A maker of industrial drives, with its own casting, machining and coil-winding lines, needs an AC servo motor with an incremental encoder and a sealed, keyed shaft. Machine builders will use it to drive ball screws and belts in small machine tools and packaging machines, where it starts and stops all shift among coolant mist and dust.

It runs from an existing amplifier, which has no temperature input. Two leads of about 0.3 m go to it: a four-core power lead with crimped ends, and an encoder lead with a 9-pin D-sub plug. The encoder gives pole position at power-up, then counting signals and an index. Encoder and leads must be replaceable without soldering.

This is a mid-priced product: cost matters, but a failed motor stops a machine. The maker has no needle winder, and can't afford hand winding.

| Need | Target or limit |
|---|---|
| Volume | 20,000 a year |
| Output | 750 W at 3,000 rpm; 4,500 rpm top |
| Torque | 2.39 N m continuous; 7.1 N m for 3 s |
| Supply | three-phase, 200 V; 5 A continuous, 16 A for 3 s |
| Encoder | 2,048 lines, 5 V |
| Rotor inertia | at most 1.0 × 10⁻⁴ kg m² |
| Shaft load | 392 N radial, 35 mm before the mounting face; 147 N thrust either way |
| Bearing fatigue life | 20,000 h at 3,000 rpm and full shaft load |
| Mounting | 80 mm square flange, pilot 70 h7 × 3, four M6 on a 90 mm circle |
| Shaft end | 16 h6, tip 40 mm before the face, shoulder at 4 mm, key 5 × 5 × 25 to DIN 6885 |
| Length behind face | at most 160 mm |
| Cable exits, without cable bends | at most 65 mm from the axis |
| Mass | at most 4 kg |
| Surroundings | IP55; 40 °C, on a 250 mm square aluminium plate |

The designer's answer:

**What the loads ask**

Power and torque agree: 2.39 N m × 314 rad/s = 750 W. The radial load overhangs the front bearing. With bearing centres 14 and 105.5 mm behind the face, the front bearing carries 392 × 140.5 / 91.5 = 602 N and the rear one 210 N. The flange fixes the width, so torque has to come from how well I fill an 80 mm square over a limited length.

**Filling the square between the bolts**

The M6 bolts stand 45 mm from the axis, on the diagonals. A full square body would cover them. A round one of 79 mm leaves 2.5 mm of wall round a 74 mm stator, with no room for tie bolts. I take a 79 mm square with hollowed corners: the hollows clear the M6 heads, and the lobes beside them carry four M4 tie bolts and the cover screws.

| Choice | Taken | Rejected, and why |
|---|---|---|
| Housing | extruded frame between two cast brackets | cast pot: 1° of draft over 89 mm takes 1.55 mm a side, and the wall in the hollows is only 2.1 mm |
| Stator | twelve segments, each wound alone | closed ring: a needle would have to pass a 2.2 mm slot mouth with 0.98 mm wire, and there is no needle winder |
| Magnet seat | turned on the shaft | separate yoke: one more piece and one more fit |
| Encoder | own bearings, flexible mount | disc straight on the motor shaft: play in the rear bearing would reach the reading |

**Torque from a 57 mm stack**

The stator is 74 mm outside, 36 mm in the bore and 57 mm long. Peak torque asks for a shear in the air gap of 7.1 / (2π × 0.018² × 0.057) = 61 kPa, and rated torque for 21 kPa. Eight neodymium poles and twelve teeth with one coil each keep the coil ends short; the insulators reach only 7.5 mm beyond the stack. At 4,500 rpm the field alternates at 300 Hz, for which I use 0.5 mm electrical steel.

Each coil has 41 turns of 0.9 mm wire, four in series per phase. I estimate 2.6 N m at 4.4 A and 7.5 N m at 13.9 A before losses, to be tested. That torque constant puts about 161 V between phases at 4,500 rpm, so full torque can't be expected at top speed on 200 V; what remains there has to be worked out.

Copper loss is 3 × 4.4² × 4 × 0.164 = 38 W cold, and about 50 W hot. It leaves through the frame, so the stator needs close contact there. The segments are 0.07 mm over the bore and go into a frame heated to 150 °C. At 90 °C aluminium has outgrown steel by 11 × 10⁻⁶ × 74 × 70 = 0.057 mm, and little grip remains. Epoxy and a 2 mm dowel therefore hold the torque: on the dowel alone, 7.1 / 0.037 = 192 N shears 2 × 5 mm at 19 MPa.

**A light rotor that stays together**

The magnets lie on a 28 mm seat, and the solid shaft returns their flux. Glass tape brings the rotor to 34.8 mm, leaving 0.6 mm of air. At 4,500 rpm a 13 g magnet pulls outward with 0.013 × 0.0155 × 471² = 45 N, which bond and wrap share. Two moulded rings space the magnets and hold balancing putty.

**One bearing fixed, one free**

A 6204 in front takes the thrust. It stands 0.2 mm proud of its seat, so a screwed plate clamps its outer ring whatever its width within tolerance. The rear 6202 slides against a 60 N wave washer, because shaft and housing grow differently.

With the washer's force added to the thrust, the front bearing's equivalent load is 0.56 × 602 + 1.95 × 207 = 741 N. At a catalogue rating of 12.7 kN that gives about 28,000 h at 3,000 rpm. The rear one carries about 250 N and lasts far longer. Bending at the 16 mm shoulder is 392 × 31 / 402 = 30 MPa, as at the keyway's end. Even a notch factor of 4 makes that 120 MPa, against some 250 for C45 in reversed bending.

**Reading lines 0.056 mm apart**

At the middle of the track, 18.2 mm out, 2,048 lines lie 0.056 mm apart. The rear bearing's sliding seat alone has 0.02 mm of play, a third of a line. So the encoder has two 6801 bearings of its own. A flat spring plate, 0.3 mm thick, follows shaft runout but resists turning. A pin clocks hub to shaft, and slots in the plate trim the pole angle by 3.6° each way. The disc also has pole tracks, whose signals are sent first at power-up.

**Keeping mist out, letting leads in**

An FKM lip seal runs on a hardened land at π × 0.01995 × 75 = 4.7 m/s. O-rings seal the front spigot and the encoder cover; sealant closes the seam between frame and rear bracket.

The power plug must reach the connection board on the coil ends, so its 12 mm window crosses that seam. A cast block with a gland and an O-ring covers it. Both halves of the seat are milled to 0.05 mm from their registers. A squeezed rubber bush seals the encoder cable. Both leads end inside in keyed plugs; earth goes to a lug under its own screw.

**Materials and processes at 20,000 a year**

| Pieces | Material | Process and what it asks |
|---|---|---|
| Brackets, covers, encoder housing, power block | A380 | die cast; draft and cored holes, stock on machined seats |
| Frame | 6063-T6 | extruded, sawn, bored, milled at the window; constant section |
| Shaft | C45 | turned, milled, land hardened, bearing seats ground |
| Encoder hub | stainless 303 | turned, slotted |
| Segments | M400-50A | stamped in bonding-varnished strip |
| Bearing plate; spring plate | DC01; stainless 301 | one stroke of a compound die |
| Tooth insulators, encoder outlet | PBT-GF30 V0 | moulded; 1° draft |
| Magnet rings, LED ring | PBT-GF30 | moulded |
| Slot liners; labels | PET film | formed; die cut |
| Boards | FR4 | etched |
| Gasket; bush | NBR | die cut; moulded |

Magnets, bearings, seals, code disc, photo sensor, plugs and gland are bought.

**Closing it up, and opening it again**

The wound segments are joined round a mandrel, soldered to the connection board and shrunk into the frame. The finished rotor goes into the front bracket and is clamped there; the stator is guided over it. Rear bracket and tie bolts close the motor. The power plug goes in through the window, then block and gland follow. The encoder, built and centred on the bench, takes one central screw and two mount screws before its cover goes on. The seal cover goes on at the front before the key, which would catch the lips. In service the lip seal comes off with its cover once the key is out, and the encoder after its cover, its plug and three screws.

**Check against the brief**

| Target | Verdict |
|---|---|
| 750 W, 2.39 and 7.1 N m, 4,500 rpm | to be tested; estimates leave 0.2 and 0.4 N m for losses |
| Supply | 200 V; 4.4 and 13.9 A estimated; to be tested |
| Encoder | 2,048 lines, 5 V: met; change from pole to counting signals to be tested |
| Inertia | estimated 0.73 × 10⁻⁴ kg m²; to be tested |
| Shaft load | met: 120 MPa of 250 at the shaft's shoulder, notch included; thrust puts at most 147 / 3 = 49 N on each plate screw, and an M3 bears some 2,000 |
| Bearing fatigue life | met, about 28,000 h of 20,000 asked; grease life to be tested |
| Flange and shaft end | met: 80 mm, pilot 70 h7 × 3, four M6 on 90 mm; 16 h6, tip at 40 mm, shoulder at 4 mm, key 5 × 5 × 25 |
| Length | met, 145 mm; limit 160 |
| Cable exits | met, 39.5 + 6.3 + 11.7 = 57.5 mm; limit 65 |
| Leads | met, both about 0.29 m; four ferrules, 9-pin D-sub |
| Mass | met, 3.4 kg; limit 4 |
| IP55; heat at 40 °C | to be tested |
| No soldering in service | met: two plugs and a screwed lug |
| Volume and cost | processes suit 20,000 a year; not costed |

Weak spots still open:

- The earth lug sits inside, so a new power lead means taking off the rear bracket; the buyer must be asked if that will do.
- The shrink fit stresses the frame to an estimated 155 MPa beside the tie bolts, against a yield of 170; this needs proving. An overlap of 0.07 × 170 / 155 = 0.077 mm reaches yield, which leaves only 0.007 mm for tolerances, so bores and stacks must be paired by size; a much smaller overlap would lose its grip at 90 °C.
- The power plug is rated 8.5 A and sees 13.9 A for three seconds; its maker must clear that, or a larger one go in.
- There is no temperature sensor, so the amplifier must limit heat from the current; whether it does isn't confirmed yet.
- The window's O-ring crosses a seam, and depends on both halves being milled level; if it leaks in the IP55 test, the block needs a flat gasket.

design.py (build123d, millimetres) builds the pieces and their assembly, and ends with product, the parts list, where each made piece names the folder of its shop programs. Its other words: bodies: what moves as one, the first standing still; joins: how the copies of a body hold; joints: a tree, each at 0 in the pose drawn; cables: drawn only; order: each copy with the way it comes from, and how far; show: about six seconds of the product at work; in_place: wound, tied or threaded where it sits; yearly: how many are made in a year; spec: the ratings, loads, sizes and flows of such a product; drives: what moves each axis; tools: tool points with their payload; tolerances: datums, sizes and fits that matter, by piece. Part 1 of 2:

FILE: design.py
"""750 W AC servo motor with an 80 mm flange, shaft seal and incremental encoder.

Round pieces are built about z, which runs from the shaft's tip to the rear; +y is the motor's top.
A size that ends in _AT is a station: the distance behind the mounting face.
"""
import functools
import math

from build123d import *


# Mounting face: flange 80, pilot 70 h7, PCD 90 for M6; shaft end 16 h6 with a DIN 6885 keyway
FLANGE, FLANGE_T, FLANGE_R = 80, 8, 7
BOLT_PCD, BOLT_HOLE = 90, 7
PILOT_D, PILOT_ID, PILOT_H = 70, 66.5, 3
SHAFT_D, TIP_AT, SHOULDER_AT = 16, -40, -4
KEY_W, KEY_L, KEYWAY_L, KEYWAY_DEPTH, KEY_ANGLE = 5, 25, 30, 3, 318
PILOT_UNDER, SHAFT_UNDER = 0.015, 0.005  # the middle of h7 and of h6
CENTRE_D = 3.2
RAMP_D, RAMP_ANGLE = 17.6, 25  # the shoulder leads the seal's lips on, to DIN 3760
TAPE_AT, TAPE_W, TAPE_T = -33, 13.5, 0.15

# Body: a square whose corners are relieved for the mounting bolts
BODY, RELIEF, RELIEF_R, EDGE_R = 79, 25, 9, 2
FRAME_AT, REAR_AT, COVER_AT, END_AT = 15, 104, 111, 145
FRAME_L, REAR_T, COVER_L = REAR_AT - FRAME_AT, COVER_AT - REAR_AT, END_AT - COVER_AT
LOBE_R, COVER_SCREW_ANGLE = 40.25, 60
TIE_R, TIE_ANGLE, TIE_L, TIE_SINK, TIE_SINK_D = 40.6, 30, 100, 4.3, 7.2  # tie bolts
STOCK, DRAFT_OUT, DRAFT_IN, DRAFT_PLASTIC = 0.5, 1.5, 3, 1  # of castings and mouldings
SPIGOT_D, SPIGOT_L, SPIGOT_ID, SLIP = 73, 6, 67, 0.05  # SLIP: the play of a turned spigot
CORD, GROOVE_W, GROOVE_DEPTH, GROOVE_LAND = 1.5, 2, 1.2, 1.6  # O-rings and their grooves
LEAD_IN, GLUE = 0.5, 0.02  # GLUE: the play of a seat that takes retaining compound
PITCH = {2: 0.4, 2.5: 0.45, 3: 0.5, 4: 0.7}
CLEAR = {2: 2.4, 2.5: 2.9, 3: 3.4, 4: 4.5}
DOWEL_D, DOWEL_SEAT, DOWEL_FREE = 2, 2 + GLUE, 2.05  # ISO 2338, its reamed seat and its drilled hole

# Bearings: bore, outside, width, outside of the inner ring
FRONT_BEARING, REAR_BEARING, ENCODER_BEARING = (20, 47, 14, 28.6), (15, 35, 11, 21.4), (12, 21, 5, 14.9)
FRONT_BEARING_AT, REAR_BEARING_AT, BEARING_FIT = 7, 100, 0.01  # seats k5
PLATE_AT = FRONT_BEARING_AT + FRONT_BEARING[2]
PLATE_D, PLATE_T, PLATE_SCREW_ANGLE, ABUTMENT_D = 66, 2, 30, 41
NIP = 0.2  # the front bearing stands proud of its seat, so the plate clamps its ring at any width that ISO 492 allows
WAVE_H, WAVE_PRESS, ENCODER_WAVE_H = 1.7, 0.2, 1  # wave washers: height as fitted
REAR_WAVE, ENCODER_WAVE = (34.6, 29, 0.4, WAVE_H), (20.6, 18, 0.3, ENCODER_WAVE_H)  # outside, bore, thickness, height
FRONT_CLIP, HUB_CLIP = (19, 1.2, 4, 2.6, 2), (11.5, 1, 3.3, 1.8, 1.7)  # DIN 471: groove, thickness, lug, back, hole

# Front bracket and seal cover
RECESS_AT, FRONT_WALL, FRONT_HUB_D, FRONT_RIB, FRONT_RIB_TIP = 5, 3, 53, 6, 1
FRONT_END_AT = PLATE_AT - NIP
CORE_R, CORE_ANGLE = 39, 21  # cored holes beside the lobes
SCREW_R, SEAL_SCREW_ANGLE = 28, 90
SEAL_COVER_D, SEAL_COVER_T, BOSS_D, BOSS_HOLE, BOSS_EDGE = 65.6, 2, 48, 22, 1.5
SEAL_D, SEAL_W, SEAL_AT, SEAL_PILOT_AT, SEAL_FIT, LAND_D = 35, 6, -1.5, 6.5, 0.2, 19.95
GASKET_D, GASKET_ID, GASKET_T, GASKET_FITTED, GASKET_ROOM = 48, 41.5, 1, 0.8, 51  # in a recess, inside the screws
SEAL_COVER_AT = RECESS_AT - GASKET_FITTED

# Stator: twelve segments, each wound by itself with 41 turns of 0.9 wire (0.98 over the enamel) in layers of 13, 12, 10 and 6;
# four coils in series to a phase, in star. With the magnets at 90 C: 2.6 N m at 4.4 A and 7.5 N m at 13.9 A, before losses
TEETH, TOOTH_ANGLE, STATOR_D, STATOR_BORE, SHRINK = 12, 15, 74, 36, 0.07
STACK_AT, SHEETS, SHEET_T = 33.5, 114, 0.5
STACK_L, HALF_PITCH = SHEETS * SHEET_T, 180 / TEETH
STACK_END_AT = STACK_AT + STACK_L
TOOTH_W, SHOE_R, BACK_R, MOUTH, SLOT_CORNER = 5.6, 19.2, 32.6, 2.2, 0.3
TONGUE_R, TONGUE_D, TONGUE_PLAY, PEG_R, PEG_HOLE, PEG_L = 35.3, 1.6, 0.04, 34.2, 1.6, 2
STATOR_KEY_R, STATOR_KEY_ANGLE, STATOR_KEY_AT, STATOR_KEY_L, STATOR_NOTCH = 37.2, 255, 85.5, 12, 2.2
LINER_T, LINER_OVER, LINER_LAP, LINER_PLAY = 0.3, 2.3, 4, 0.02  # 2.6 of creepage over each end, and more through the lap
SADDLE_R, CHEEK_H, CHEEK_T, INNER_CHEEK, OUTER_CHEEK, FOOT = 0.8, 7.5, 1.1, 9.2, 14, (2.9, 4)
SADDLE_H = LINER_OVER + SADDLE_R
WIRE_D, COIL_BUILD, COIL_LEADS = 0.9, 3.55, (31.4, 28.4)  # COIL_LEADS: radii of the start and the finish
LINK_D, LINK_ID, BOARD_T, LINK_HOLE = 67, 44, 1.6, 1.2  # connection board
LINK_AT = STACK_END_AT + CHEEK_H
# Molex Micro-Fit 3.0, three ways; lengths run outward from the row of pins
TERMINAL_R, TERMINAL_PITCH, TERMINAL_HOLE, TERMINAL_PEG, TERMINAL_PEG_HOLE = 23.8, 3, 1.02, 4.32, 3
POWER_SOCKET, POWER_MOUTH, POWER_PLUG, POWER_NOSE = (9.9, 12.65, 4.37), 8.92, (7.6, 9.85, 4.2), (6.4, 8.9, 2.9)

# Rotor: eight poles, 0.6 of air; 0.73e-4 kg m2 with inner rings and encoder disc. A north pole and the encoder's pin lie on the keyway's side
POLES, MAGNET_SEAT_D, MAGNET_D, MAGNET_ARC, WRAP_D, MAGNET_GLUE = 8, 28, 34, 38, 34.8, 0.05
RING_SEAT_D, RING_FLAT, MAGNET_RING_L, FINGER, PUTTY_W, PUTTY_ARC = 27, 13, 5, (2.6, 1.6, 4), 1.8, 24
COLLAR_D, NECK_D = 25.6, 19.5
STUB_D, STUB_AT, STUB_END_AT, STUB_THREAD = 8, 112, 125.5, 7.2
HUB_PIN_AT, HUB_PIN_L, HUB_PIN_DEPTH = 113.5, 6, 4.2

# Rear bracket, from its face on the frame
REAR_SPIGOT_L, REAR_SPIGOT_ID, REAR_FLOOR, REAR_WALL, REAR_HUB_D, REAR_HUB_END, REAR_HOLE = 4, 69.4, 4.5, 4.5, 41, 11, 17
MOUNT_R, MOUNT_ANGLE, MOUNT_D, MOUNT_CIRCLE = 31.5, 0, 6.5, 70
EARTH_R, EARTH_ANGLE, EARTH_SEAT, EARTH_END, LUG_ANGLE = 26, 215, 3.5, 12.5, 140

# Encoder cover
COVER_DRAFT, COVER_EDGE, NOTCH_AT, NOTCH_R = 0.75, 1.5, 135, 3.3
COVER_WALL, COVER_BORE_L, COVER_CORE_DRAFT = 3, 6.3, 1.2
COVER_RIB_W, COVER_RIB_Y, COVER_RIB_Z, OUTLET_THREAD = 7.2, 31.3, 7, 4.8

# Cable exits and labels on the top
TOP = BODY / 2
GLAND_AT, GLAND_AF, GLAND_HEX, GLAND_H, POWER_D = 102.5, 15, 4.5, 11.7, 7
GLAND_THREAD, GLAND_PITCH, GLAND_THREAD_L, GLAND_BORE = 12, 1.5, 5, 8.6
BLOCK_W, BLOCK_FRONT, BLOCK_REAR, BLOCK_H, BLOCK_BOSS = 21, 9, 2, 6.3, 17.2
EAR_X, EAR_BACK, EAR_D, EAR_H = 10, 5, 6, 3.3
WINDOW_D, WINDOW_DEPTH, BLOCK_SEAT_W, BLOCK_RECESS_D, BLOCK_RECESS = 12, 6, 28, 15, 1.15  # the window passes the power plug
BLOCK_SEAT_PLACE = 0.05  # the O-ring crosses the seam, so both halves of its seat are milled from their registers to this, and left bare
OUTLET_AT, OUTLET_L, OUTLET_W, OUTLET_H, OUTLET_LAND, OUTLET_SCREWS, SIGNAL_D = 121, 23, 12, 8.5, 5.5, 16, 6
OUTLET_CORNER, OUTLET_SINK_D, OUTLET_RELIEF, WASHER = 2, 6.4, 3, (6, 3.2, 0.5)
OUTLET_SEAT, OUTLET_SEAT_R, OUTLET_HOLE = 39, 3, 9  # the hole passes the encoder's plug end on
BUSH_D, BUSH_H, BUSH_SPIGOT, BUSH_SQUEEZE, BUSH_FIT = 10, 4.8, 2.2, 0.6, 0.4
NAMEPLATE, NAMEPLATE_AT, LABEL, LABEL_AT, LABEL_T, LABEL_R = (32, 20.5), 61, (30, 13), 134.5, 0.2, 1.5

# Encoder, from the rear face of its housing
ENCODER_AT, HOUSING_D, HOUSING_T, HOUSING_BOSS, HOUSING_L, HOUSING_LIP = 128, 53, 5, 26, 12, 19
ENCODER_SEAT = -2 * ENCODER_BEARING[2] - ENCODER_WAVE_H
PAD_R, PAD_D, PAD_H, PAD_ANGLE = 22.5, 6, 0.8, MOUNT_ANGLE + 90
TETHER_T, TETHER_MIDDLE, TETHER_ID, TETHER_CORNER, TETHER_X, TETHER_ARM = 0.3, (46, 37.5), 28.5, 6, 25, 1
TETHER_NECK, TETHER_TAB, TETHER_SLOT = 5, (6.2, 10.6), 7
MOUNT_AT = ENCODER_AT - HOUSING_T - PAD_H - TETHER_T
DISC_D, DISC_HOLE, DISC_T, DISC_Z, TRACK_R, TRACK_W = 40, 12, 1, 1.4, 17.5, 2.8
HUB_FLANGE, HUB_ABUTMENT, HUB_STEP, HUB_SLOT = 19, 14.6, 0.4, (2.8, 2.04)
SENSOR = (5, 5, 0.9)  # its window lies 1 under the disc
DETECTOR_FROM, DETECTOR_TO, DETECTOR_W, DETECTOR_T, DETECTOR_Z = 12.5, 24, 16, 1, -1.5
DETECTOR_PINS, DETECTOR_PIN_L = [(14.5, -6), (14.5, 6)], 4
HEADER_R, HEADER_PINS, HEADER_PITCH = 22.3, 10, 1.27
RING_D, RING_ID, RING_H, RING_LIP, RING_SCREW_R, RING_SCREW_ANGLE = 55.4, 51.6, 7, 1.2, 23.5, 60
LED_D, LED_H, LED_PITCH, MAIN_D, MAIN_HOLE = 4.7, 3.8, 2.54, 54, 9
SOCKET_R, SOCKET_ANGLE, SOCKET, SOCKET_PITCH = 19, 90, (4.1, 14.5, 4.3), 1.25
SIGNAL_CORE_D, SIGNAL_CORE_PITCH = 0.8, 0.9

PLUG_PLACE, PLUG_ANGLE, JACK_SPAN, JACK_D = (38, -24.3), 37, 25, 2.8
HOOD_L, HOOD_H, HOOD_W, WING_L, WING_H = 37.5, 15, 31, 18.5, 12.5
HOOD_NECK, HOOD_TAIL, HOOD_TAIL_L, HOOD_LIP, HOOD_SCREW = 17, 20.5, 7, 3.6, (21.5, 6.6)
HOOD_SINK, HOOD_PANEL, HOOD_FIELD, HOOD_FIELD_X, HOOD_RIM, HOOD_STEP = 2.6, (6.5, 15), (7, 15), 9, 1.2, 0.3
SLEEVE_FROM, SLEEVE_TO, SLEEVE_D = (92, 62, 14), (76, 21, 11.5), 10
SLEEVE_L = math.dist(SLEEVE_FROM, SLEEVE_TO)
FERRULE_L, FERRULE_D, FERRULE_COLLAR_L, FERRULE_COLLAR_D, CORE_D = 9, 1.7, 7, 3.8, 2
FERRULES = [((44.5, 3.5, 18.5), 5), ((44.5, 9.2, 13), 12), ((46.5, 5, 7.5), 19), ((43.5, 0.7, 12.5), 23)]  # tip, heading

UP = (Align.CENTER, Align.CENTER, Align.MIN)
DOWN = (Align.CENTER, Align.CENTER, Align.MAX)
INWARD = (Align.MAX, Align.CENTER, Align.CENTER)


def polar(radius, angle):
    return radius * math.cos(math.radians(angle)), radius * math.sin(math.radians(angle))


def lobes(angle, radius=LOBE_R):
    return [polar(radius, angle + 90 * k) for k in range(4)]


def lean(height, angle):
    """How far a drafted wall moves over its height."""
    return height * math.tan(math.radians(angle))


def half(*points):
    """The half section of a round piece, from (diameter, z) corners."""
    with BuildSketch(Plane.XZ) as section:
        Polygon(*[(d / 2, z) for d, z in points], align=None)
    return section.sketch


def tap_drill_depth(size, depth):
    """Depth of the drill's full diameter under a blind thread."""
    return depth + 1.6 * PITCH[size]


def tapped(size, depth):
    """A blind tapped hole from z = 0 down, with the drill's point."""
    core, drilled = size - PITCH[size], tap_drill_depth(size, depth)
    with BuildPart() as hole:
        revolve(half((0, 0), (size, 0), (size, -depth), (core, -depth), (core, -drilled), (0, -drilled - lean(core / 2, 20))), Axis.Z)
    return hole.part


def spigot(diameter, root, end):
    """Corners of a spigot from its root to its end, with O-ring groove and lead-in."""
    way, d, floor = math.copysign(1, end - root), diameter - SLIP, diameter - 2 * GROOVE_DEPTH
    near, far = end - way * (GROOVE_LAND + GROOVE_W), end - way * GROOVE_LAND
    return [(d, root), (d, near), (floor, near), (floor, far), (d, far), (d, end - way * LEAD_IN), (d - 2 * LEAD_IN, end)]


def body_outline(grow=0.0):
    with BuildSketch() as outline:
        side, arm = BODY + 2 * grow, 2 * (RELIEF + grow)
        Rectangle(side, arm)
        Rectangle(arm, side)
        corners = outline.vertices().sort_by_distance((0, 0, 0))
        fillet(corners[:4], RELIEF_R - grow)
        fillet([v for v in outline.vertices() if max(abs(v.X), abs(v.Y)) > TOP - 1], EDGE_R + grow)
    return outline.sketch


def body_block(start, end, angle, grow=0.0):
    """A length of the body's section, drafted from start toward end."""
    way = math.copysign(1, end - start)
    with BuildPart() as block:
        extrude(body_outline(grow).moved(Pos(0, 0, start)), end - start, dir=(0, 0, 1))
        draft(block.faces().filter_by(Plane.XY, reverse=True), Plane((0, 0, start), z_dir=(0, 0, way)), angle)
    return block.part


# ---------------------------------------------------------------- housing

@functools.cache
def front_bracket_casting():
    """As it leaves the die, which parts at the mounting face."""
    floor, seat = RECESS_AT + FRONT_WALL, FRONT_BEARING[1] - 2 * STOCK
    with BuildPart() as casting:
        with BuildSketch(Plane.XY.offset(-STOCK)):
            RectangleRounded(FLANGE, FLANGE, FLANGE_R)
        extrude(amount=FLANGE_T + STOCK, taper=DRAFT_OUT)
        add(body_block(FLANGE_T, FRAME_AT + STOCK, DRAFT_OUT, grow=0.2))
        revolve(half((0, -PILOT_H - STOCK), (PILOT_D + 1, -PILOT_H - STOCK), (PILOT_D + 1.3, 0), (SPIGOT_D + 1.4, FRAME_AT), (SPIGOT_D + 1, FRONT_END_AT + STOCK), (0, FRONT_END_AT + STOCK)), Axis.Z)
        # recess for the seal cover, and the cored bearing seat
        revolve(half((0, -PILOT_H - STOCK), (PILOT_ID - 0.6, -PILOT_H - STOCK), (PILOT_ID - 1.4, SEAL_COVER_AT - STOCK), (GASKET_ROOM - 1, SEAL_COVER_AT - STOCK), (GASKET_ROOM - 2, RECESS_AT - STOCK),
                     (ABUTMENT_D - 1, RECESS_AT - STOCK), (ABUTMENT_D - 1.3, FRONT_BEARING_AT + STOCK), (seat - 0.8, FRONT_BEARING_AT + STOCK), (seat + 0.4, FRONT_END_AT + STOCK), (0, FRONT_END_AT + STOCK)), Axis.Z, mode=Mode.SUBTRACT)
        # six pockets between the ribs that take the screws
        with BuildSketch(Plane.XY.offset(FRONT_END_AT + STOCK)) as pockets:
            Circle(SPIGOT_ID / 2)
            Circle(FRONT_HUB_D / 2, mode=Mode.SUBTRACT)
            with PolarLocations(SCREW_R, 6, SEAL_SCREW_ANGLE):
                Polygon((-6, -FRONT_RIB), (6, -FRONT_RIB_TIP / 2), (6, FRONT_RIB_TIP / 2), (-6, FRONT_RIB), align=None, mode=Mode.SUBTRACT)
            fillet(pockets.vertices(), 1.5)
        extrude(amount=floor - FRONT_END_AT - STOCK, taper=DRAFT_IN, mode=Mode.SUBTRACT)
        fillet([e for e in casting.edges().filter_by_position(Axis.Z, floor - 0.01, floor + 0.01) if e.center().length < SPIGOT_D / 2], 0.6)
        with Locations((0, 0, FLANGE_T)), PolarLocations(BOLT_PCD / 2, 4, 45):
            Cone(2.8, 3.2, FLANGE_T + STOCK, align=DOWN, mode=Mode.SUBTRACT)
        with Locations((0, 0, FRAME_AT + STOCK)):  # the lobes are cored
            with Locations(*lobes(COVER_SCREW_ANGLE)):
                Cone(1.9, 2.5, 13, align=DOWN, mode=Mode.SUBTRACT)
            with Locations(*lobes(TIE_ANGLE, TIE_R), *lobes(CORE_ANGLE, CORE_R), *lobes(-CORE_ANGLE, CORE_R)):
                Cone(1.25, 1.6, 10.5, align=DOWN, mode=Mode.SUBTRACT)
    return casting.part


FRONT_FACE = [(2 * FLANGE, 0), (PILOT_D - PILOT_UNDER, 0), (PILOT_D - PILOT_UNDER, 0.3 - PILOT_H), (PILOT_D - 0.6, -PILOT_H), (PILOT_ID, -PILOT_H)]
FRONT_RECESS = [(PILOT_ID, SEAL_COVER_AT), (GASKET_ROOM, SEAL_COVER_AT), (GASKET_ROOM, RECESS_AT)]
FRONT_BORE = [(ABUTMENT_D + 2 * LEAD_IN, RECESS_AT), (ABUTMENT_D, RECESS_AT + LEAD_IN), (ABUTMENT_D, FRONT_BEARING_AT),
              (FRONT_BEARING[1] + GLUE, FRONT_BEARING_AT), (FRONT_BEARING[1] + GLUE, FRONT_END_AT - LEAD_IN), (FRONT_BEARING[1] + 2 * LEAD_IN, FRONT_END_AT)]
FRONT_THREADS = [(4, TIE_R, 4, TIE_ANGLE, FRAME_AT, 9.6), (3, SCREW_R, 3, PLATE_SCREW_ANGLE, FRONT_END_AT, 7), (3, SCREW_R, 3, SEAL_SCREW_ANGLE, SEAL_COVER_AT, -7)]  # size, radius, count, angle, mouth, depth


def make_front_bracket():
    with BuildPart() as bracket:
        add(front_bracket_casting())
        revolve(half(*FRONT_FACE, *FRONT_RECESS, *FRONT_BORE, *spigot(SPIGOT_D, FRAME_AT, FRONT_END_AT)[::-1], (2 * FLANGE, FRAME_AT)), Axis.Z, mode=Mode.INTERSECT)
        with PolarLocations(BOLT_PCD / 2, 4, 45):
            Hole(BOLT_HOLE / 2)
        for size, radius, count, angle, mouth, depth in FRONT_THREADS:
            with Locations((0, 0, mouth)), PolarLocations(radius, count, angle):
                add(tapped(size, abs(depth)), rotation=(180 * (depth < 0), 0, 0), mode=Mode.SUBTRACT)
    return bracket.part


FRAME_BORE = [(SPIGOT_D + 0.7, 0), (SPIGOT_D, 1), (SPIGOT_D, STACK_AT - FRAME_AT), (STATOR_D, STACK_AT - FRAME_AT), (STATOR_D, FRAME_L - 1), (STATOR_D + 0.7, FRAME_L)]
STATOR_KEY = polar(STATOR_KEY_R, STATOR_KEY_ANGLE)


def make_frame():
    with BuildPart() as frame:
        with BuildSketch():
            add(body_outline())
            with Locations(*lobes(TIE_ANGLE, TIE_R)):
                Circle(CLEAR[4] / 2, mode=Mode.SUBTRACT)
        extrude(amount=FRAME_L)
        with Locations((*STATOR_KEY, FRAME_L)):  # boring leaves half of it, as the bed of the stator's key
            Hole(DOWEL_FREE / 2, REAR_AT - STATOR_KEY_AT)
        revolve(half((0, 0), *FRAME_BORE, (0, FRAME_L)), Axis.Z, mode=Mode.SUBTRACT)
        with BuildSketch(Plane.XZ.offset(-TOP)):  # the window for the power plug is open to the seam
            with Locations((0, GLAND_AT - FRAME_AT + WINDOW_D / 2)):
                SlotCenterToCenter(WINDOW_D, WINDOW_D, rotation=90)
        extrude(amount=WINDOW_DEPTH, mode=Mode.SUBTRACT)
    return frame.part


@functools.cache
def rear_bracket_casting():
    """As it leaves the die, which parts at the face toward the cover."""
    front, back, seat = -REAR_SPIGOT_L - STOCK, REAR_T + SPIGOT_L + STOCK, REAR_BEARING[1] - 2 * STOCK
    hub, washer = REAR_BEARING_AT - REAR_AT - STOCK, REAR_BEARING_AT - REAR_AT + REAR_BEARING[2] + WAVE_H - STOCK
    with BuildPart() as casting:
        add(body_block(REAR_T + STOCK, -STOCK, DRAFT_OUT))
        revolve(half((0, front), (STATOR_D + 0.8, front), (STATOR_D + 1.4, 0), (SPIGOT_D + 1.4, REAR_T), (SPIGOT_D + 1, back), (SPIGOT_ID + 1.4, back), (SPIGOT_ID + 0.9, REAR_FLOOR + REAR_WALL),
                     (REAR_HUB_D, REAR_FLOOR + REAR_WALL), (REAR_HUB_D - 0.5, REAR_HUB_END), (0, REAR_HUB_END)), Axis.Z)
        revolve(half((0, front), (REAR_SPIGOT_ID, front), (REAR_SPIGOT_ID - 1.1, REAR_FLOOR - 1), (REAR_SPIGOT_ID - 3.1, REAR_FLOOR), (REAR_HUB_D + 2.8, REAR_FLOOR), (REAR_HUB_D + 0.8, REAR_FLOOR - 1), (REAR_HUB_D, hub),
                     (seat + 0.3, hub), (seat - 0.8, washer), (REAR_HOLE, washer), (REAR_HOLE + 0.4, REAR_HUB_END), (0, REAR_HUB_END)), Axis.Z, mode=Mode.SUBTRACT)
        # encoder mounts, tied to the spigot
        with Locations((0, 0, REAR_T)), PolarLocations(MOUNT_R, 2, MOUNT_ANGLE):
            Cone(MOUNT_D / 2 + 0.4, MOUNT_D / 2, MOUNT_AT - COVER_AT + STOCK, align=UP)
        # earth boss
        with Locations((*polar(EARTH_R, EARTH_ANGLE), REAR_FLOOR)):
            Cone(3.3, 3.5, REAR_FLOOR - EARTH_SEAT, align=DOWN)
        with Locations((*polar(EARTH_R, EARTH_ANGLE), REAR_T)):
            Cone(3.3, 3, EARTH_END - REAR_T, align=UP)
        # stock for the power block's seat, and pads under its screws
        with BuildSketch(Plane.XY.offset(REAR_T + STOCK)):
            with Locations((0, TOP + STOCK)):
                Rectangle(BLOCK_SEAT_W, 2, align=(Align.CENTER, Align.MAX))
        extrude(amount=-REAR_T - 2 * STOCK, taper=DRAFT_OUT)
        with BuildSketch(Plane.XY.offset(REAR_FLOOR)):
            with Locations((-EAR_X, 33.4), (EAR_X, 33.4)):
                Circle(3)
        extrude(amount=-4, taper=DRAFT_IN)
    return casting.part


REAR_SEAT = [(REAR_BEARING[1] + 2 * LEAD_IN, REAR_BEARING_AT - REAR_AT), (REAR_BEARING[1] + 0.02, REAR_BEARING_AT - REAR_AT + LEAD_IN), (REAR_BEARING[1] + 0.02, REAR_BEARING_AT - REAR_AT + REAR_BEARING[2] + WAVE_H)]
REAR_SPIGOT = [(STATOR_D - SLIP, 0), (STATOR_D - SLIP, LEAD_IN - REAR_SPIGOT_L), (STATOR_D - 2 * LEAD_IN, -REAR_SPIGOT_L)]
MOUNT_THREAD, EARTH_THREAD, EAR_THREAD = 6.6, 6.2, 5.5


def make_rear_bracket():
    wide, mount = 2 * FLANGE, MOUNT_AT - REAR_AT
    with BuildPart() as bracket:
        add(rear_bracket_casting())
        revolve(half((wide, 0), *REAR_SPIGOT, *REAR_SEAT, (0, REAR_SEAT[-1][1]), (0, mount),
                     (MOUNT_CIRCLE, mount), (MOUNT_CIRCLE, REAR_T + SPIGOT_L), *spigot(SPIGOT_D, REAR_T, REAR_T + SPIGOT_L)[::-1], (wide, REAR_T)), Axis.Z, mode=Mode.INTERSECT)
        with Locations((0, 0, REAR_T)):
            with Locations(*lobes(TIE_ANGLE, TIE_R)):
                CounterBoreHole(CLEAR[4] / 2, TIE_SINK_D / 2, TIE_SINK, REAR_T)
            with Locations(*lobes(COVER_SCREW_ANGLE)):
                Hole(1.5, REAR_T)
        with Locations((0, 0, mount)), PolarLocations(MOUNT_R, 2, MOUNT_ANGLE):
            add(tapped(3, MOUNT_THREAD), mode=Mode.SUBTRACT)
        with Locations((*polar(EARTH_R, EARTH_ANGLE), EARTH_SEAT)):
            add(tapped(3, EARTH_THREAD), rotation=(180, 0, 0), mode=Mode.SUBTRACT)
        with Locations(Location((0, TOP, GLAND_AT - REAR_AT), (-90, 0, 0))):
            Box(BODY, 4 * REAR_T, 1, align=UP, mode=Mode.SUBTRACT)
            Hole(WINDOW_D / 2, WINDOW_DEPTH)
            with Locations((-EAR_X, -EAR_BACK), (EAR_X, -EAR_BACK)):
                add(tapped(2.5, EAR_THREAD), mode=Mode.SUBTRACT)
    return bracket.part


@functools.cache
def encoder_cover_casting():
    """As it leaves the die, which parts at the rim."""
    deep, notch, (x, y) = COVER_L - COVER_WALL, NOTCH_AT - COVER_AT, polar(LOBE_R, COVER_SCREW_ANGLE)
    mouth = SPIGOT_D - 0.7
    with BuildPart() as casting:
        add(body_block(-STOCK, COVER_L, COVER_DRAFT))
        fillet(casting.faces().sort_by(Axis.Z)[-1].edges(), COVER_EDGE - 0.3)
        room = half((0, -STOCK), (mouth, -STOCK), (mouth - 2 * lean(deep + STOCK, COVER_CORE_DRAFT), deep), (0, deep))
        revolve(room.face().fillet_2d(1.5, [room.vertices().group_by(Axis.Z)[-1].sort_by(Axis.X)[-1]]), Axis.Z, mode=Mode.SUBTRACT)
        # two ribs keep the outlet's screw holes blind
        with BuildSketch(Plane.XY.offset(deep + 1)):
            with Locations((0, COVER_RIB_Y)), GridLocations(OUTLET_SCREWS, 0, 2, 1):
                RectangleRounded(COVER_RIB_W, 7, 1.5, align=(Align.CENTER, Align.MIN))
        extrude(amount=COVER_RIB_Z - deep - 1, taper=COVER_CORE_DRAFT)
        # notches for the four screws
        with BuildSketch(Plane.XY.offset(notch)):
            with PolarLocations(0, 4), Locations((x - NOTCH_R, y - NOTCH_R)):
                RectangleRounded(14, 14, NOTCH_R, align=(Align.MIN, Align.MIN))
        extrude(amount=COVER_L - notch, taper=-DRAFT_OUT, mode=Mode.SUBTRACT)
        with Locations((0, 0, -STOCK)):  # the lobes are cored
            with Locations(*lobes(COVER_SCREW_ANGLE)):
                Cone(2.4, CLEAR[3] / 2, notch + STOCK, align=UP, mode=Mode.SUBTRACT)
            with Locations(*lobes(TIE_ANGLE)):
                Cone(2.6, 1.8, notch, align=UP, mode=Mode.SUBTRACT)
    return casting.part


COVER_BORE = [(SPIGOT_D + 0.7, 0), (SPIGOT_D, 1), (SPIGOT_D, COVER_BORE_L), (SPIGOT_D - 1.4, COVER_BORE_L + LEAD_IN)]


def make_encoder_cover():
    with BuildPart() as cover:
        add(encoder_cover_casting())
        revolve(half((0, -1), (2 * FLANGE, -1), (2 * FLANGE, 0), *COVER_BORE, (0, COVER_BORE[-1][1])), Axis.Z, mode=Mode.SUBTRACT)
        top = Plane(Location((0, OUTLET_SEAT, OUTLET_AT - COVER_AT), (-90, 0, 0)))
        with BuildSketch(top):  # level seat of the cable outlet
            RectangleRounded(OUTLET_L + 1, OUTLET_W + 1, OUTLET_SEAT_R)
        extrude(amount=1, mode=Mode.SUBTRACT)
        with Locations(top):
            Hole(OUTLET_HOLE / 2, 6)
            with GridLocations(OUTLET_SCREWS, 0, 2, 1):
                add(tapped(3, OUTLET_THREAD), mode=Mode.SUBTRACT)
    return cover.part


@functools.cache
def seal_cover_casting():
    """From the flange's back, where the die parts."""
    nose, floor, end = -PILOT_H - SEAL_COVER_AT, SEAL_AT - SEAL_COVER_AT + STOCK, SEAL_PILOT_AT - SEAL_COVER_AT + STOCK
    with BuildPart() as casting:
        revolve(half((BOSS_HOLE + 0.3, nose), (BOSS_D - 0.8, nose), (BOSS_D, -SEAL_COVER_T), (SEAL_COVER_D - 0.2, -SEAL_COVER_T), (SEAL_COVER_D, STOCK), (ABUTMENT_D + 1.2, STOCK), (ABUTMENT_D + 1, end),
                     (SEAL_D - 0.7, end), (SEAL_D - 1.5, floor), (BOSS_HOLE, floor)), Axis.Z)
        rims = casting.edges().filter_by(GeomType.CIRCLE)
        fillet(rims.group_by(Axis.Z)[0].sort_by(SortBy.RADIUS)[-1], BOSS_EDGE)
        fillet(casting.edges().filter_by(GeomType.CIRCLE).filter_by(lambda e: abs(e.radius - BOSS_D / 2) < 0.01), 0.8)
        with Locations((0, 0, STOCK)), PolarLocations(SCREW_R, 3, SEAL_SCREW_ANGLE):
            Cone(CLEAR[3] / 2, CLEAR[3] / 2 + 0.15, SEAL_COVER_T + STOCK, align=DOWN, mode=Mode.SUBTRACT)
    return casting.part


SEAL_PILOT = [(ABUTMENT_D - SLIP, 0), (ABUTMENT_D - SLIP, SEAL_PILOT_AT - SEAL_COVER_AT - 0.3), (ABUTMENT_D - SLIP - 0.6, SEAL_PILOT_AT - SEAL_COVER_AT)]
SEAL_BORE = [(SEAL_D + 0.7, SEAL_PILOT_AT - SEAL_COVER_AT), (SEAL_D, SEAL_PILOT_AT - SEAL_COVER_AT - 1), (SEAL_D, SEAL_AT - SEAL_COVER_AT)]


def make_seal_cover():
    with BuildPart() as cover:
        add(seal_cover_casting())
        revolve(half((FLANGE, 0), *SEAL_PILOT, *SEAL_BORE, (0, SEAL_BORE[-1][1]), (0, 5), (FLANGE, 5)), Axis.Z, mode=Mode.SUBTRACT)
    return cover.part


def tube(outside, inside, length):
    with BuildPart() as ring:
        Cylinder(outside / 2, length, align=UP)
        Hole(inside / 2)
    return ring.part


def make_seal_cover_gasket():
    return tube(GASKET_D, GASKET_ID, GASKET_T)


def make_bearing_plate():
    with BuildPart() as plate:
        with BuildSketch():
            Circle(PLATE_D / 2)
            Circle(ABUTMENT_D / 2, mode=Mode.SUBTRACT)
            with PolarLocations(SCREW_R, 3, PLATE_SCREW_ANGLE):
                Circle(CLEAR[3] / 2, mode=Mode.SUBTRACT)
        extrude(amount=PLATE_T)
    return plate.part


# ---------------------------------------------------------------- stator

def slot_middle(x, short):
    """How far the middle of the slot lies beside a tooth's centre line, less a distance square to it."""
    return lean(x, HALF_PITCH) - short / math.cos(math.radians(HALF_PITCH))


def make_lamination():
    """One of twelve segments; its tooth points along -x."""
    with BuildPart() as lamination:
        with BuildSketch() as segment:
            Polygon((0, 0), polar(STATOR_D, -HALF_PITCH), polar(STATOR_D, HALF_PITCH), align=None)
            Circle((STATOR_D + SHRINK) / 2, mode=Mode.INTERSECT)
            Circle(STATOR_BORE / 2, mode=Mode.SUBTRACT)
            with Locations(((SHOE_R + BACK_R) / 2, 0)), GridLocations(0, TOOTH_W + 10, 1, 2):
                RectangleRounded(BACK_R - SHOE_R, 10, SLOT_CORNER, mode=Mode.SUBTRACT)
            with PolarLocations(SHOE_R, 2, -HALF_PITCH, 4 * HALF_PITCH):
                Rectangle(5, MOUTH, mode=Mode.SUBTRACT)
            with Locations(polar(TONGUE_R, HALF_PITCH)):  # tongue and groove line up the neighbours
                Circle(TONGUE_D / 2)
            with Locations(polar(TONGUE_R, -HALF_PITCH)):
                Circle((TONGUE_D + TONGUE_PLAY) / 2, mode=Mode.SUBTRACT)
            with Locations((PEG_R, 0)):
                Circle(PEG_HOLE / 2, mode=Mode.SUBTRACT)
            with Locations((STATOR_KEY_R, 0)):  # for the winder's chuck and the key in the frame
                Circle(STATOR_NOTCH / 2, mode=Mode.SUBTRACT)
        extrude(segment.sketch, amount=SHEET_T)
    return lamination.part


def liner_face(inset):
    """Corners along one face of the liner: tucked flap, yoke, tooth, shoe, outer flap."""
    back, shoe, side, tucked, outer = BACK_R - inset, SHOE_R + inset, TOOTH_W / 2 + inset, LINER_T + 2 * LINER_PLAY + inset, LINER_PLAY + inset
    end = BACK_R - 2 * LINER_T + inset * math.sin(math.radians(HALF_PITCH))
    return [(end - LINER_LAP, slot_middle(end - LINER_LAP, tucked)), (back, slot_middle(back, tucked)), (back, side), (shoe, side), (shoe, slot_middle(shoe, outer)), (end, slot_middle(end, outer))]


def make_slot_liner():
    """A sleeve round one side of a coil, about the middle of the stack. Its flaps stand open for winding and are then folded over each other."""
    with BuildPart() as liner:
        with BuildSketch():
            with BuildLine():
                FilletPolyline(*liner_face(0), radius=2 * LINER_T)
                FilletPolyline(*liner_face(LINER_T), radius=LINER_T)
                for end in (0, -1):
                    Line(liner_face(0)[end], liner_face(LINER_T)[end])
            make_face()
        extrude(amount=STACK_L / 2 + LINER_OVER, both=True)
    return liner.part


def make_tooth_insulator():
    """It lies on the end of a tooth at z = 0; the tooth points along -x. The saddle's cap overhangs both liners and keeps them in the slot."""
    cap, middle = Plane.XY.offset(LINER_OVER), ((SHOE_R + BACK_R) / 2, 0)
    with BuildSketch() as cheeks:  # they keep the coil
        with Locations((SHOE_R - CHEEK_T / 2, 0)):
            Rectangle(CHEEK_T, INNER_CHEEK)
        with Locations((BACK_R + CHEEK_T / 2, 0)):
            Rectangle(CHEEK_T, OUTER_CHEEK)
    with BuildPart() as insulator:
        with BuildSketch(cap), Locations(middle):
            Rectangle(BACK_R - SHOE_R + 1, TOOTH_W + 2 * LINER_T)
        extrude(amount=SADDLE_R)
        fillet(insulator.edges().filter_by(Axis.X).group_by(Axis.Z)[-1], SADDLE_R - 0.02)
        with BuildSketch():
            add(cheeks.sketch)
            with Locations(middle):
                Rectangle(BACK_R - SHOE_R, TOOTH_W)
            with Locations((BACK_R, 0)):  # foot on the yoke
                Rectangle(*FOOT, align=(Align.MIN, Align.CENTER))
        extrude(amount=LINER_OVER)
        with BuildSketch(), Locations(middle):  # cored from below
            RectangleRounded(BACK_R - SHOE_R - CHEEK_T, TOOTH_W - 2 * CHEEK_T, 0.5)
        extrude(amount=SADDLE_H - CHEEK_T, mode=Mode.SUBTRACT)
        with BuildSketch(cap):
            add(cheeks.sketch)
        extrude(amount=CHEEK_H - LINER_OVER, taper=DRAFT_PLASTIC)
        with Locations((PEG_R, 0, 0)):
            Cone(PEG_HOLE / 2 - 0.15, PEG_HOLE / 2 - 0.05, PEG_L, align=DOWN)
    return insulator.part


def make_coil():
    """The envelope of the four layers, about the middle of the stack; it tapers with the slot, and its two ends rise to the connection board."""
    first, last, wide, long = SHOE_R + LINER_T + LINER_PLAY, BACK_R - LINER_T - LINER_PLAY, TOOTH_W + 2 * LINER_T, STACK_L + 2 * SADDLE_H
    thin = slot_middle(first, LINER_T + 2 * LINER_PLAY) - wide / 2
    full = first + (COIL_BUILD - thin) / lean(1, HALF_PITCH)
    with BuildPart() as coil:
        for x, build in ((first, thin), (full, COIL_BUILD), (last, COIL_BUILD)):
            with BuildSketch(Plane.YZ.offset(x)):
                RectangleRounded(wide + 2 * build, long + 2 * build, SADDLE_R + build)
        loft(ruled=True)
        with BuildSketch(Plane.YZ):
            RectangleRounded(wide, long, SADDLE_R)
        extrude(amount=BACK_R, mode=Mode.SUBTRACT)
        fillet([edge for end in coil.faces().filter_by(Plane.YZ) for edge in end.edges()], WIRE_D / 2)
        with Locations(*[(radius, 0, long / 2 + WIRE_D) for radius in COIL_LEADS]):
            Cylinder(WIRE_D / 2, CHEEK_H - SADDLE_H + BOARD_T, align=UP)
    return coil.part


TEETH_ANGLES = [TOOTH_ANGLE + k * 2 * HALF_PITCH for k in range(TEETH)]
TERMINALS = [(side * TERMINAL_PITCH, TERMINAL_R) for side in (-1, 0, 1)]  # U, V, W


def make_connection_board():
    with BuildPart() as board:
        with BuildSketch():
            Circle(LINK_D / 2)
            Circle(LINK_ID / 2, mode=Mode.SUBTRACT)
            for radius in COIL_LEADS:
                with PolarLocations(radius, TEETH, TOOTH_ANGLE):
                    Circle(LINK_HOLE / 2, mode=Mode.SUBTRACT)
            with Locations(*TERMINALS):
                Circle(TERMINAL_HOLE / 2, mode=Mode.SUBTRACT)
            with Locations((0, TERMINAL_R + TERMINAL_PEG)):
                Circle(TERMINAL_PEG_HOLE / 2, mode=Mode.SUBTRACT)
        extrude(amount=BOARD_T)
    return board.part


def make_power_socket():
    """It stands on z = 0 with its middle pin at the origin; its mouth faces +x."""
    with BuildPart() as socket:
        with Locations((POWER_MOUTH, 0, POWER_SOCKET[2] / 2)):
            Box(*POWER_SOCKET, align=INWARD)
            Box(*[size + 0.1 for size in POWER_NOSE], align=INWARD, mode=Mode.SUBTRACT)
        with GridLocations(0, TERMINAL_PITCH, 1, len(TERMINALS)):
            Box(0.64, 0.64, BOARD_T + 0.6, align=DOWN)
        with Locations((TERMINAL_PEG, 0, 0)):
            Cylinder(TERMINAL_PEG_HOLE / 2 - 0.05, BOARD_T, align=DOWN)
    return socket.part


def make_power_plug():
    """As it sits in its socket; the latch, which also keys it, lies over the socket's roof."""
    with BuildPart() as plug:
        with Locations((POWER_MOUTH, 0, POWER_SOCKET[2] / 2)):
            Box(*POWER_NOSE, align=INWARD)
            Box(*POWER_PLUG, align=(Align.MIN, Align.CENTER, Align.CENTER))
        with Locations((POWER_MOUTH + 1.5, 0, POWER_SOCKET[2] / 2)):
            Box(1.5, 3.4, 3.4, align=UP)
        with Locations((POWER_MOUTH, 0, POWER_SOCKET[2] + 1.2)):
            Box(9, 3.4, 0.9, align=UP)
    return plug.part


# ---------------------------------------------------------------- rotor

MAGNET_RINGS_AT = (STACK_AT - MAGNET_RING_L, STACK_END_AT)  # the front face of each
SHAFT_STEPS = [(SHAFT_D - SHAFT_UNDER, TIP_AT, SHOULDER_AT), (FRONT_BEARING[0] + BEARING_FIT, SHOULDER_AT, PLATE_AT), (COLLAR_D, PLATE_AT, MAGNET_RINGS_AT[0]), (RING_SEAT_D, MAGNET_RINGS_AT[0], STACK_AT),
               (MAGNET_SEAT_D, STACK_AT, STACK_END_AT), (RING_SEAT_D, STACK_END_AT, STACK_END_AT + MAGNET_RING_L), (NECK_D, STACK_END_AT + MAGNET_RING_L, REAR_BEARING_AT),
               (REAR_BEARING[0] + BEARING_FIT, REAR_BEARING_AT, STUB_AT), (STUB_D - 0.02, STUB_AT, STUB_END_AT)]  # diameter, from, to
STUB_SINK, HUB_PIN_DRILL = 5, (1.8, 5)  # centre in the mouth of the M4 thread; the pin's hole before reaming


def shaft_profile(steps):
    """Corners from tip to tail; each step but the magnets' seat has a lead-in toward the nearer end."""
    corners = []
    for d, start, end in steps:
        if start == SHOULDER_AT:
            corners += [(RAMP_D, start), (d, start + (d - RAMP_D) / 2 / lean(1, RAMP_ANGLE))]
        else:
            corners += [(d - 2 * LEAD_IN, start), (d, start + LEAD_IN)] if start < STACK_AT else [(d, start)]
        corners += [(d, end - LEAD_IN), (d - 2 * LEAD_IN, end)] if end > STACK_END_AT else [(d, end)]
    return corners


def make_shaft():
    groove, wall, (drilled, deep) = FRONT_CLIP[0], FRONT_BEARING_AT - FRONT_CLIP[1] - 0.1, HUB_PIN_DRILL
    with BuildPart() as shaft:
        revolve(half((0, TIP_AT + lean(CENTRE_D / 2, 60)), (CENTRE_D, TIP_AT), *shaft_profile(SHAFT_STEPS), (STUB_SINK, STUB_END_AT), (0, STUB_END_AT - lean(STUB_SINK / 2, 60))), Axis.Z)
        # circlip groove, and the seal's land, which the bearing passes without touching
        revolve(half((groove, FRONT_BEARING_AT), (COLLAR_D, FRONT_BEARING_AT), (COLLAR_D, SHOULDER_AT), (LAND_D, SHOULDER_AT), (LAND_D, wall), (groove, wall)), Axis.Z, mode=Mode.SUBTRACT)
        with Locations((0, 0, STUB_END_AT)):
            add(tapped(4, STUB_THREAD), mode=Mode.SUBTRACT)
        with BuildSketch(Plane.YZ.offset(SHAFT_D / 2 - KEYWAY_DEPTH)):  # the keyway runs out at the tip
            with Locations((0, TIP_AT)):
                SlotOverall(2 * KEYWAY_L, KEY_W, rotation=90)
        extrude(amount=KEYWAY_DEPTH, mode=Mode.SUBTRACT)
        # two flats clock the magnet rings and a pin the encoder's hub, all in line with the keyway
        with Locations(*[(RING_FLAT, 0, station) for station in MAGNET_RINGS_AT]):
            Box(2, RING_SEAT_D, MAGNET_RING_L, align=(Align.MIN, Align.CENTER, Align.MIN), mode=Mode.SUBTRACT)
        with Locations(Location((STUB_D / 2, 0, HUB_PIN_AT), (0, 90, 0))):
            CounterBoreHole(drilled / 2, DOWEL_SEAT / 2, HUB_PIN_DEPTH, deep)
    return shaft.part


def make_magnet_ring():
    """Its face toward the magnets on z = 0. Eight fingers space them, and eight pockets in its back take the balancing putty"""
    deep, wide, long = FINGER
    with BuildPart() as ring:
        with BuildSketch():
            Circle(MAGNET_D / 2)
        extrude(amount=-MAGNET_RING_L, taper=DRAFT_PLASTIC / 2)
        with BuildSketch():
            Circle(RING_SEAT_D / 2 + GLUE)
            with Locations((RING_FLAT + GLUE, 0)):
                Rectangle(2, RING_SEAT_D, align=(Align.MIN, Align.CENTER), mode=Mode.SUBTRACT)
        extrude(amount=-MAGNET_RING_L, taper=-DRAFT_PLASTIC / 2, mode=Mode.SUBTRACT)
        with BuildSketch(), PolarLocations((MAGNET_SEAT_D + MAGNET_D) / 4, POLES, 180 / POLES):
            Rectangle(deep, wide)
        extrude(amount=long, taper=DRAFT_PLASTIC)
        with BuildSketch(Plane.XY.offset(-MAGNET_RING_L)), PolarLocations(0, POLES):
            SlotArc(CenterArc((0, 0), (RING_SEAT_D + MAGNET_D) / 4, (360 / POLES - PUTTY_ARC) / 2, PUTTY_ARC), PUTTY_W)
        extrude(amount=MAGNET_RING_L - 1, taper=DRAFT_PLASTIC, mode=Mode.SUBTRACT)
    return ring.part


def make_magnet():
    with BuildPart() as magnet:
        revolve(half((MAGNET_SEAT_D + 2 * MAGNET_GLUE, 0), (MAGNET_D, 0), (MAGNET_D, STACK_L), (MAGNET_SEAT_D + 2 * MAGNET_GLUE, STACK_L)), Axis.Z, MAGNET_ARC)
        chamfer(magnet.edges().filter_by(Axis.Z).sort_by_distance((0, 0, 0))[2:], 0.8)
    return magnet.part


def make_magnet_wrap():
    return tube(WRAP_D, MAGNET_D + 2 * GLUE, STACK_L)


def make_key():
    with BuildPart() as key:
        with BuildSketch():
            SlotOverall(KEY_L, KEY_W)
        extrude(amount=KEY_W)
        chamfer(key.edges().filter_by(Plane.XY), 0.3)
    return key.part


def make_key_tape():
    """One turn round the shaft, taut over the key."""
    with BuildPart() as tape:
        with BuildSketch():
            for grow, mode in ((TAPE_T, Mode.ADD), (0, Mode.SUBTRACT)):
                r, crest, side = SHAFT_D / 2 + grow, SHAFT_D / 2 - KEYWAY_DEPTH + KEY_W + grow, KEY_W / 2 + grow / 2
                leaves = math.degrees(math.atan2(side, crest) + math.acos(r / math.hypot(crest, side)))
                with BuildLine():
                    Polyline(polar(r, -leaves), (crest, -side), (crest, side), polar(r, leaves))
                    ThreePointArc(polar(r, leaves), (-r, 0), polar(r, -leaves))
                make_face(mode=mode)
        extrude(amount=TAPE_W)
    return tape.part


# ---------------------------------------------------------------- encoder

@functools.cache
def encoder_housing_casting():
    """As it leaves the die, which parts at the rear face."""
    nose, seat = -HOUSING_L, ENCODER_BEARING[1] - 2 * STOCK
    with BuildPart() as casting:
        revolve(half((HOUSING_LIP - 1.2, nose), (HOUSING_BOSS, nose), (HOUSING_BOSS + 0.5, -HOUSING_T - 1), (HOUSING_BOSS + 2.5, -HOUSING_T), (HOUSING_D + 0.6, -HOUSING_T), (HOUSING_D + 1, STOCK),
                     (seat + 0.3, STOCK), (seat - 0.7, ENCODER_SEAT + STOCK), (HOUSING_LIP - 1, ENCODER_SEAT + STOCK)), Axis.Z)
        with Locations((0, 0, -HOUSING_T)), PolarLocations(PAD_R, 2, PAD_ANGLE):
            Cone(PAD_D / 2 - 0.1, PAD_D / 2, PAD_H, align=DOWN)
        # pocket for the detector board, with a trough under the header's pins
        with BuildSketch(Plane.XY.offset(DETECTOR_Z)):
            with Locations(((DETECTOR_FROM + DETECTOR_TO) / 2, 0)):
                RectangleRounded(DETECTOR_TO - DETECTOR_FROM + 0.3, DETECTOR_W + 0.3, 1)
        extrude(amount=STOCK - DETECTOR_Z, taper=-DRAFT_IN, mode=Mode.SUBTRACT)
        with BuildSketch(Plane.XY.offset(DETECTOR_Z)):
            with Locations((HEADER_R, 0)):
                SlotOverall(DETECTOR_W - 1.6, 2.6, rotation=90)
        extrude(amount=-0.8, taper=5, mode=Mode.SUBTRACT)
    return casting.part


HOUSING_RIM = [(HOUSING_D, -HOUSING_T - 0.4), (HOUSING_D, -0.3), (HOUSING_D - 0.6, 0)]
HOUSING_BORE = [(ENCODER_BEARING[1] + 0.6, 0), (ENCODER_BEARING[1] + GLUE, -0.3), (ENCODER_BEARING[1] + GLUE, ENCODER_SEAT), (HOUSING_LIP, ENCODER_SEAT), (HOUSING_LIP, -HOUSING_L)]


def make_encoder_housing():
    with BuildPart() as housing:
        add(encoder_housing_casting())
        revolve(half((HOUSING_D, -HOUSING_L), *HOUSING_RIM[1:], *HOUSING_BORE), Axis.Z, mode=Mode.INTERSECT)
        with PolarLocations(PAD_R, 2, PAD_ANGLE):
            Hole(2.5 / 2)
        with PolarLocations(RING_SCREW_R, 3, RING_SCREW_ANGLE):
            Hole(2 / 2)
        with Locations(*DETECTOR_PINS):
            Hole(DOWEL_SEAT / 2)
    return housing.part


HUB_NOSE, HUB_END, HUB_FLOOR = STUB_AT - ENCODER_AT, DISC_Z + DISC_T, STUB_END_AT - ENCODER_AT + 0.5

HUB_OUTSIDE = [(ENCODER_BEARING[0] - 0.6, HUB_NOSE), (ENCODER_BEARING[0] - GLUE, HUB_NOSE + 0.3), (ENCODER_BEARING[0] - GLUE, 0), (HUB_ABUTMENT, 0), (HUB_ABUTMENT, HUB_STEP), (HUB_FLANGE, HUB_STEP),
               (HUB_FLANGE, DISC_Z), (DISC_HOLE - 0.06, DISC_Z), (DISC_HOLE - 0.06, HUB_END - 0.3), (DISC_HOLE - 0.66, HUB_END)]
HUB_BORE = [(STUB_D + 0.6, HUB_NOSE), (STUB_D, HUB_NOSE + 0.3), (STUB_D, HUB_FLOOR), (CLEAR[4], HUB_FLOOR)]
HUB_GROOVE = (ENCODER_SEAT - HUB_CLIP[1], ENCODER_SEAT + 0.1)  # the preload holds the circlip against the far wall


def make_encoder_hub():
    groove, (long, wide) = HUB_CLIP[0], HUB_SLOT
    with BuildPart() as hub:
        revolve(half(*HUB_OUTSIDE, (CLEAR[4], HUB_END), *HUB_BORE[::-1]), Axis.Z)
        revolve(half((groove, HUB_GROOVE[0]), (HUB_FLANGE, HUB_GROOVE[0]), (HUB_FLANGE, HUB_GROOVE[1]), (groove, HUB_GROOVE[1])), Axis.Z, mode=Mode.SUBTRACT)
        with BuildSketch(Plane.YZ), Locations((0, HUB_NOSE)):  # the slot takes the shaft's pin
            SlotOverall(2 * long, wide, rotation=90)
        extrude(amount=HUB_FLANGE, mode=Mode.SUBTRACT)
    return hub.part


def make_spring_plate():
    """A flat Oldham flexure. Four thin arms tie its stiff middle to the two mounts and bend in x; four tie it to the housing's pads and bend in y.
    So it holds the encoder against turning and follows the shaft every other way. The slots trim the pole angle."""
    with BuildPart() as plate:
        with BuildSketch() as flat:
            Rectangle(*TETHER_MIDDLE)
            with GridLocations(2 * TETHER_X + TETHER_ARM - TETHER_CORNER, 2 * PAD_R + TETHER_ARM - TETHER_CORNER, 2, 2):
                Rectangle(TETHER_CORNER, TETHER_CORNER)
            with GridLocations(2 * TETHER_X, 0, 2, 1):
                Rectangle(TETHER_ARM, 2 * PAD_R)
            with GridLocations(0, 2 * PAD_R, 1, 2):
                Rectangle(2 * TETHER_X, TETHER_ARM)
                Circle(PAD_D / 2)
            with PolarLocations(MOUNT_R, 2):
                Rectangle(*TETHER_TAB)
                Rectangle(MOUNT_R - TETHER_X, TETHER_NECK, align=(Align.MAX, Align.CENTER))
            fillet(flat.vertices(), TETHER_ARM / 2)
            Circle(TETHER_ID / 2, mode=Mode.SUBTRACT)
            with PolarLocations(PAD_R, 2, 90):
                Circle(CLEAR[2.5] / 2, mode=Mode.SUBTRACT)
            with PolarLocations(MOUNT_R, 2):
                SlotOverall(TETHER_SLOT, CLEAR[3], rotation=90, mode=Mode.SUBTRACT)
        extrude(amount=TETHER_T)
    return plate.part


def make_code_disc():
    """Three pole tracks of four windows each, and the band of 2,048 lines with its index, drawn as one"""
    inner, outer, step = 2 * TRACK_R - TRACK_W, 2 * TRACK_R + TRACK_W, TRACK_W / 3
    with BuildPart() as disc:
        add(tube(DISC_D, DISC_HOLE, DISC_T))
        revolve(half((2 * TRACK_R, 0), (outer, 0), (outer, 0.02), (2 * TRACK_R, 0.02)), Axis.Z, mode=Mode.SUBTRACT)
        for track in range(3):
            d = inner + track * step
            window = revolve(half((d, 0), (d + 0.7, 0), (d + 0.7, 0.02), (d, 0.02)), Axis.Z, 360 / POLES, mode=Mode.PRIVATE)
            with PolarLocations(0, POLES // 2, track * 240 / POLES):
                add(window, mode=Mode.SUBTRACT)
    return disc.part


def make_photo_sensor():
    with BuildPart() as sensor:
        Box(*SENSOR, align=UP)
    return sensor.part


HEADER_PLACES = [(HEADER_R, (k - (HEADER_PINS - 1) / 2) * HEADER_PITCH) for k in range(HEADER_PINS)]
LED_PLACES = [(TRACK_R, side * LED_PITCH / 2) for side in (-1, 1)]
HEADER_HOLE, LED_HOLE = 0.65, 0.9


def make_detector_board():
    with BuildPart() as board:
        with BuildSketch():
            with Locations(((DETECTOR_FROM + DETECTOR_TO) / 2, 0)):
                RectangleRounded(DETECTOR_TO - DETECTOR_FROM, DETECTOR_W, 1)
            with Locations(*HEADER_PLACES):
                Circle(HEADER_HOLE / 2, mode=Mode.SUBTRACT)
            with Locations(*DETECTOR_PINS):
                Circle(DOWEL_FREE / 2, mode=Mode.SUBTRACT)
        extrude(amount=DETECTOR_T)
    return board.part


def make_main_board():
    with BuildPart() as board:
        with BuildSketch():
            Circle(MAIN_D / 2)
            Circle(MAIN_HOLE / 2, mode=Mode.SUBTRACT)
            with PolarLocations(RING_SCREW_R, 3, RING_SCREW_ANGLE):
                Circle(1.1, mode=Mode.SUBTRACT)
            with Locations(*HEADER_PLACES):
                Circle(HEADER_HOLE / 2, mode=Mode.SUBTRACT)
            with Locations(*LED_PLACES):
                Circle(LED_HOLE / 2, mode=Mode.SUBTRACT)
        extrude(amount=BOARD_T)
    return board.part


def make_board_header():
    low, high = DETECTOR_Z + DETECTOR_T, RING_H
    with BuildPart() as header:
        with Locations((HEADER_R, 0, low), (HEADER_R, 0, high - 1.5)):
            Box(2.1, HEADER_PINS * HEADER_PITCH, 1.5, align=UP)
        with Locations((0, 0, DETECTOR_Z - 0.2)), Locations(*HEADER_PLACES):
            Box(0.4, 0.4, high + BOARD_T + 1 - DETECTOR_Z, align=UP)
    return header.part


def make_led_ring():
    """The dust band round the disc, which carries the main board and holds the LED over the tracks."""
    bar, taper, top = LED_H - 0.4, lean(RING_H, DRAFT_PLASTIC), Plane.XY.offset(RING_H)
    with BuildPart() as ring:
        revolve(half((HOUSING_D + 0.6, -RING_LIP), (RING_D, -RING_LIP), (RING_D - 2 * taper, RING_H), (RING_ID - 2 * taper, RING_H), (RING_ID, 0), (HOUSING_D + 0.2, 0)), Axis.Z)
        with BuildSketch(top):  # screw bosses, joined to the band
            with PolarLocations(RING_SCREW_R + 0.2, 3, RING_SCREW_ANGLE):
                RectangleRounded(5.8, 5.4, 2)
        extrude(amount=-RING_H, taper=DRAFT_PLASTIC)
        with BuildSketch(top):  # the LED's collar, on a bar across the band
            with Locations((TRACK_R, 0)):
                Rectangle(1.6, 2 * math.sqrt((RING_ID / 2 + 0.8) ** 2 - TRACK_R ** 2))
                Circle(LED_D / 2 + 1.2)
        extrude(amount=-bar, taper=DRAFT_PLASTIC)
        with Locations(top):
            with Locations((TRACK_R, 0)):
                Cone(LED_D / 2 + 0.1, LED_D / 2 + 0.03, bar, align=DOWN, mode=Mode.SUBTRACT)
            with PolarLocations(RING_SCREW_R, 3, RING_SCREW_ANGLE):
                Cone(CLEAR[2] / 2 + 0.05, CLEAR[2] / 2 - 0.05, RING_H, align=DOWN, mode=Mode.SUBTRACT)
    return ring.part


def make_led():
    """Its base on z = 0, its lens toward -z."""
    with BuildPart() as led:
        Cylinder(LED_D / 2, LED_H, align=DOWN)
        fillet(led.edges().sort_by(Axis.Z)[0], 1.6)
        with GridLocations(0, LED_PITCH, 1, 2):
            Cylinder(0.25, BOARD_T + 0.8, align=UP)
    return led.part


def make_encoder_socket():
    """Its mouth faces +x; the slot in its roof keys the plug."""
    deep, wide, high = SOCKET
    with BuildPart() as socket:
        Box(deep, wide, high, align=UP)
        with Locations((0.6, 0, 0.6)):
            Box(deep, wide - 1.9, high - 1.3, align=UP, mode=Mode.SUBTRACT)
            Box(deep, 4, high, align=UP, mode=Mode.SUBTRACT)
    return socket.part


def make_encoder_plug():
    deep, wide, high = SOCKET
    with BuildPart() as plug:
        with Locations((1.2, 0, 0.65)):
            Box(deep + 1.2, wide - 2, high - 1.4, align=UP)
            Box(deep + 1.2, 3.8, high - 0.65, align=UP)
    return plug.part


# ---------------------------------------------------------------- cable exits: z points up from the top face, +y toward the shaft

EARS = [(-EAR_X, -EAR_BACK), (EAR_X, -EAR_BACK)]
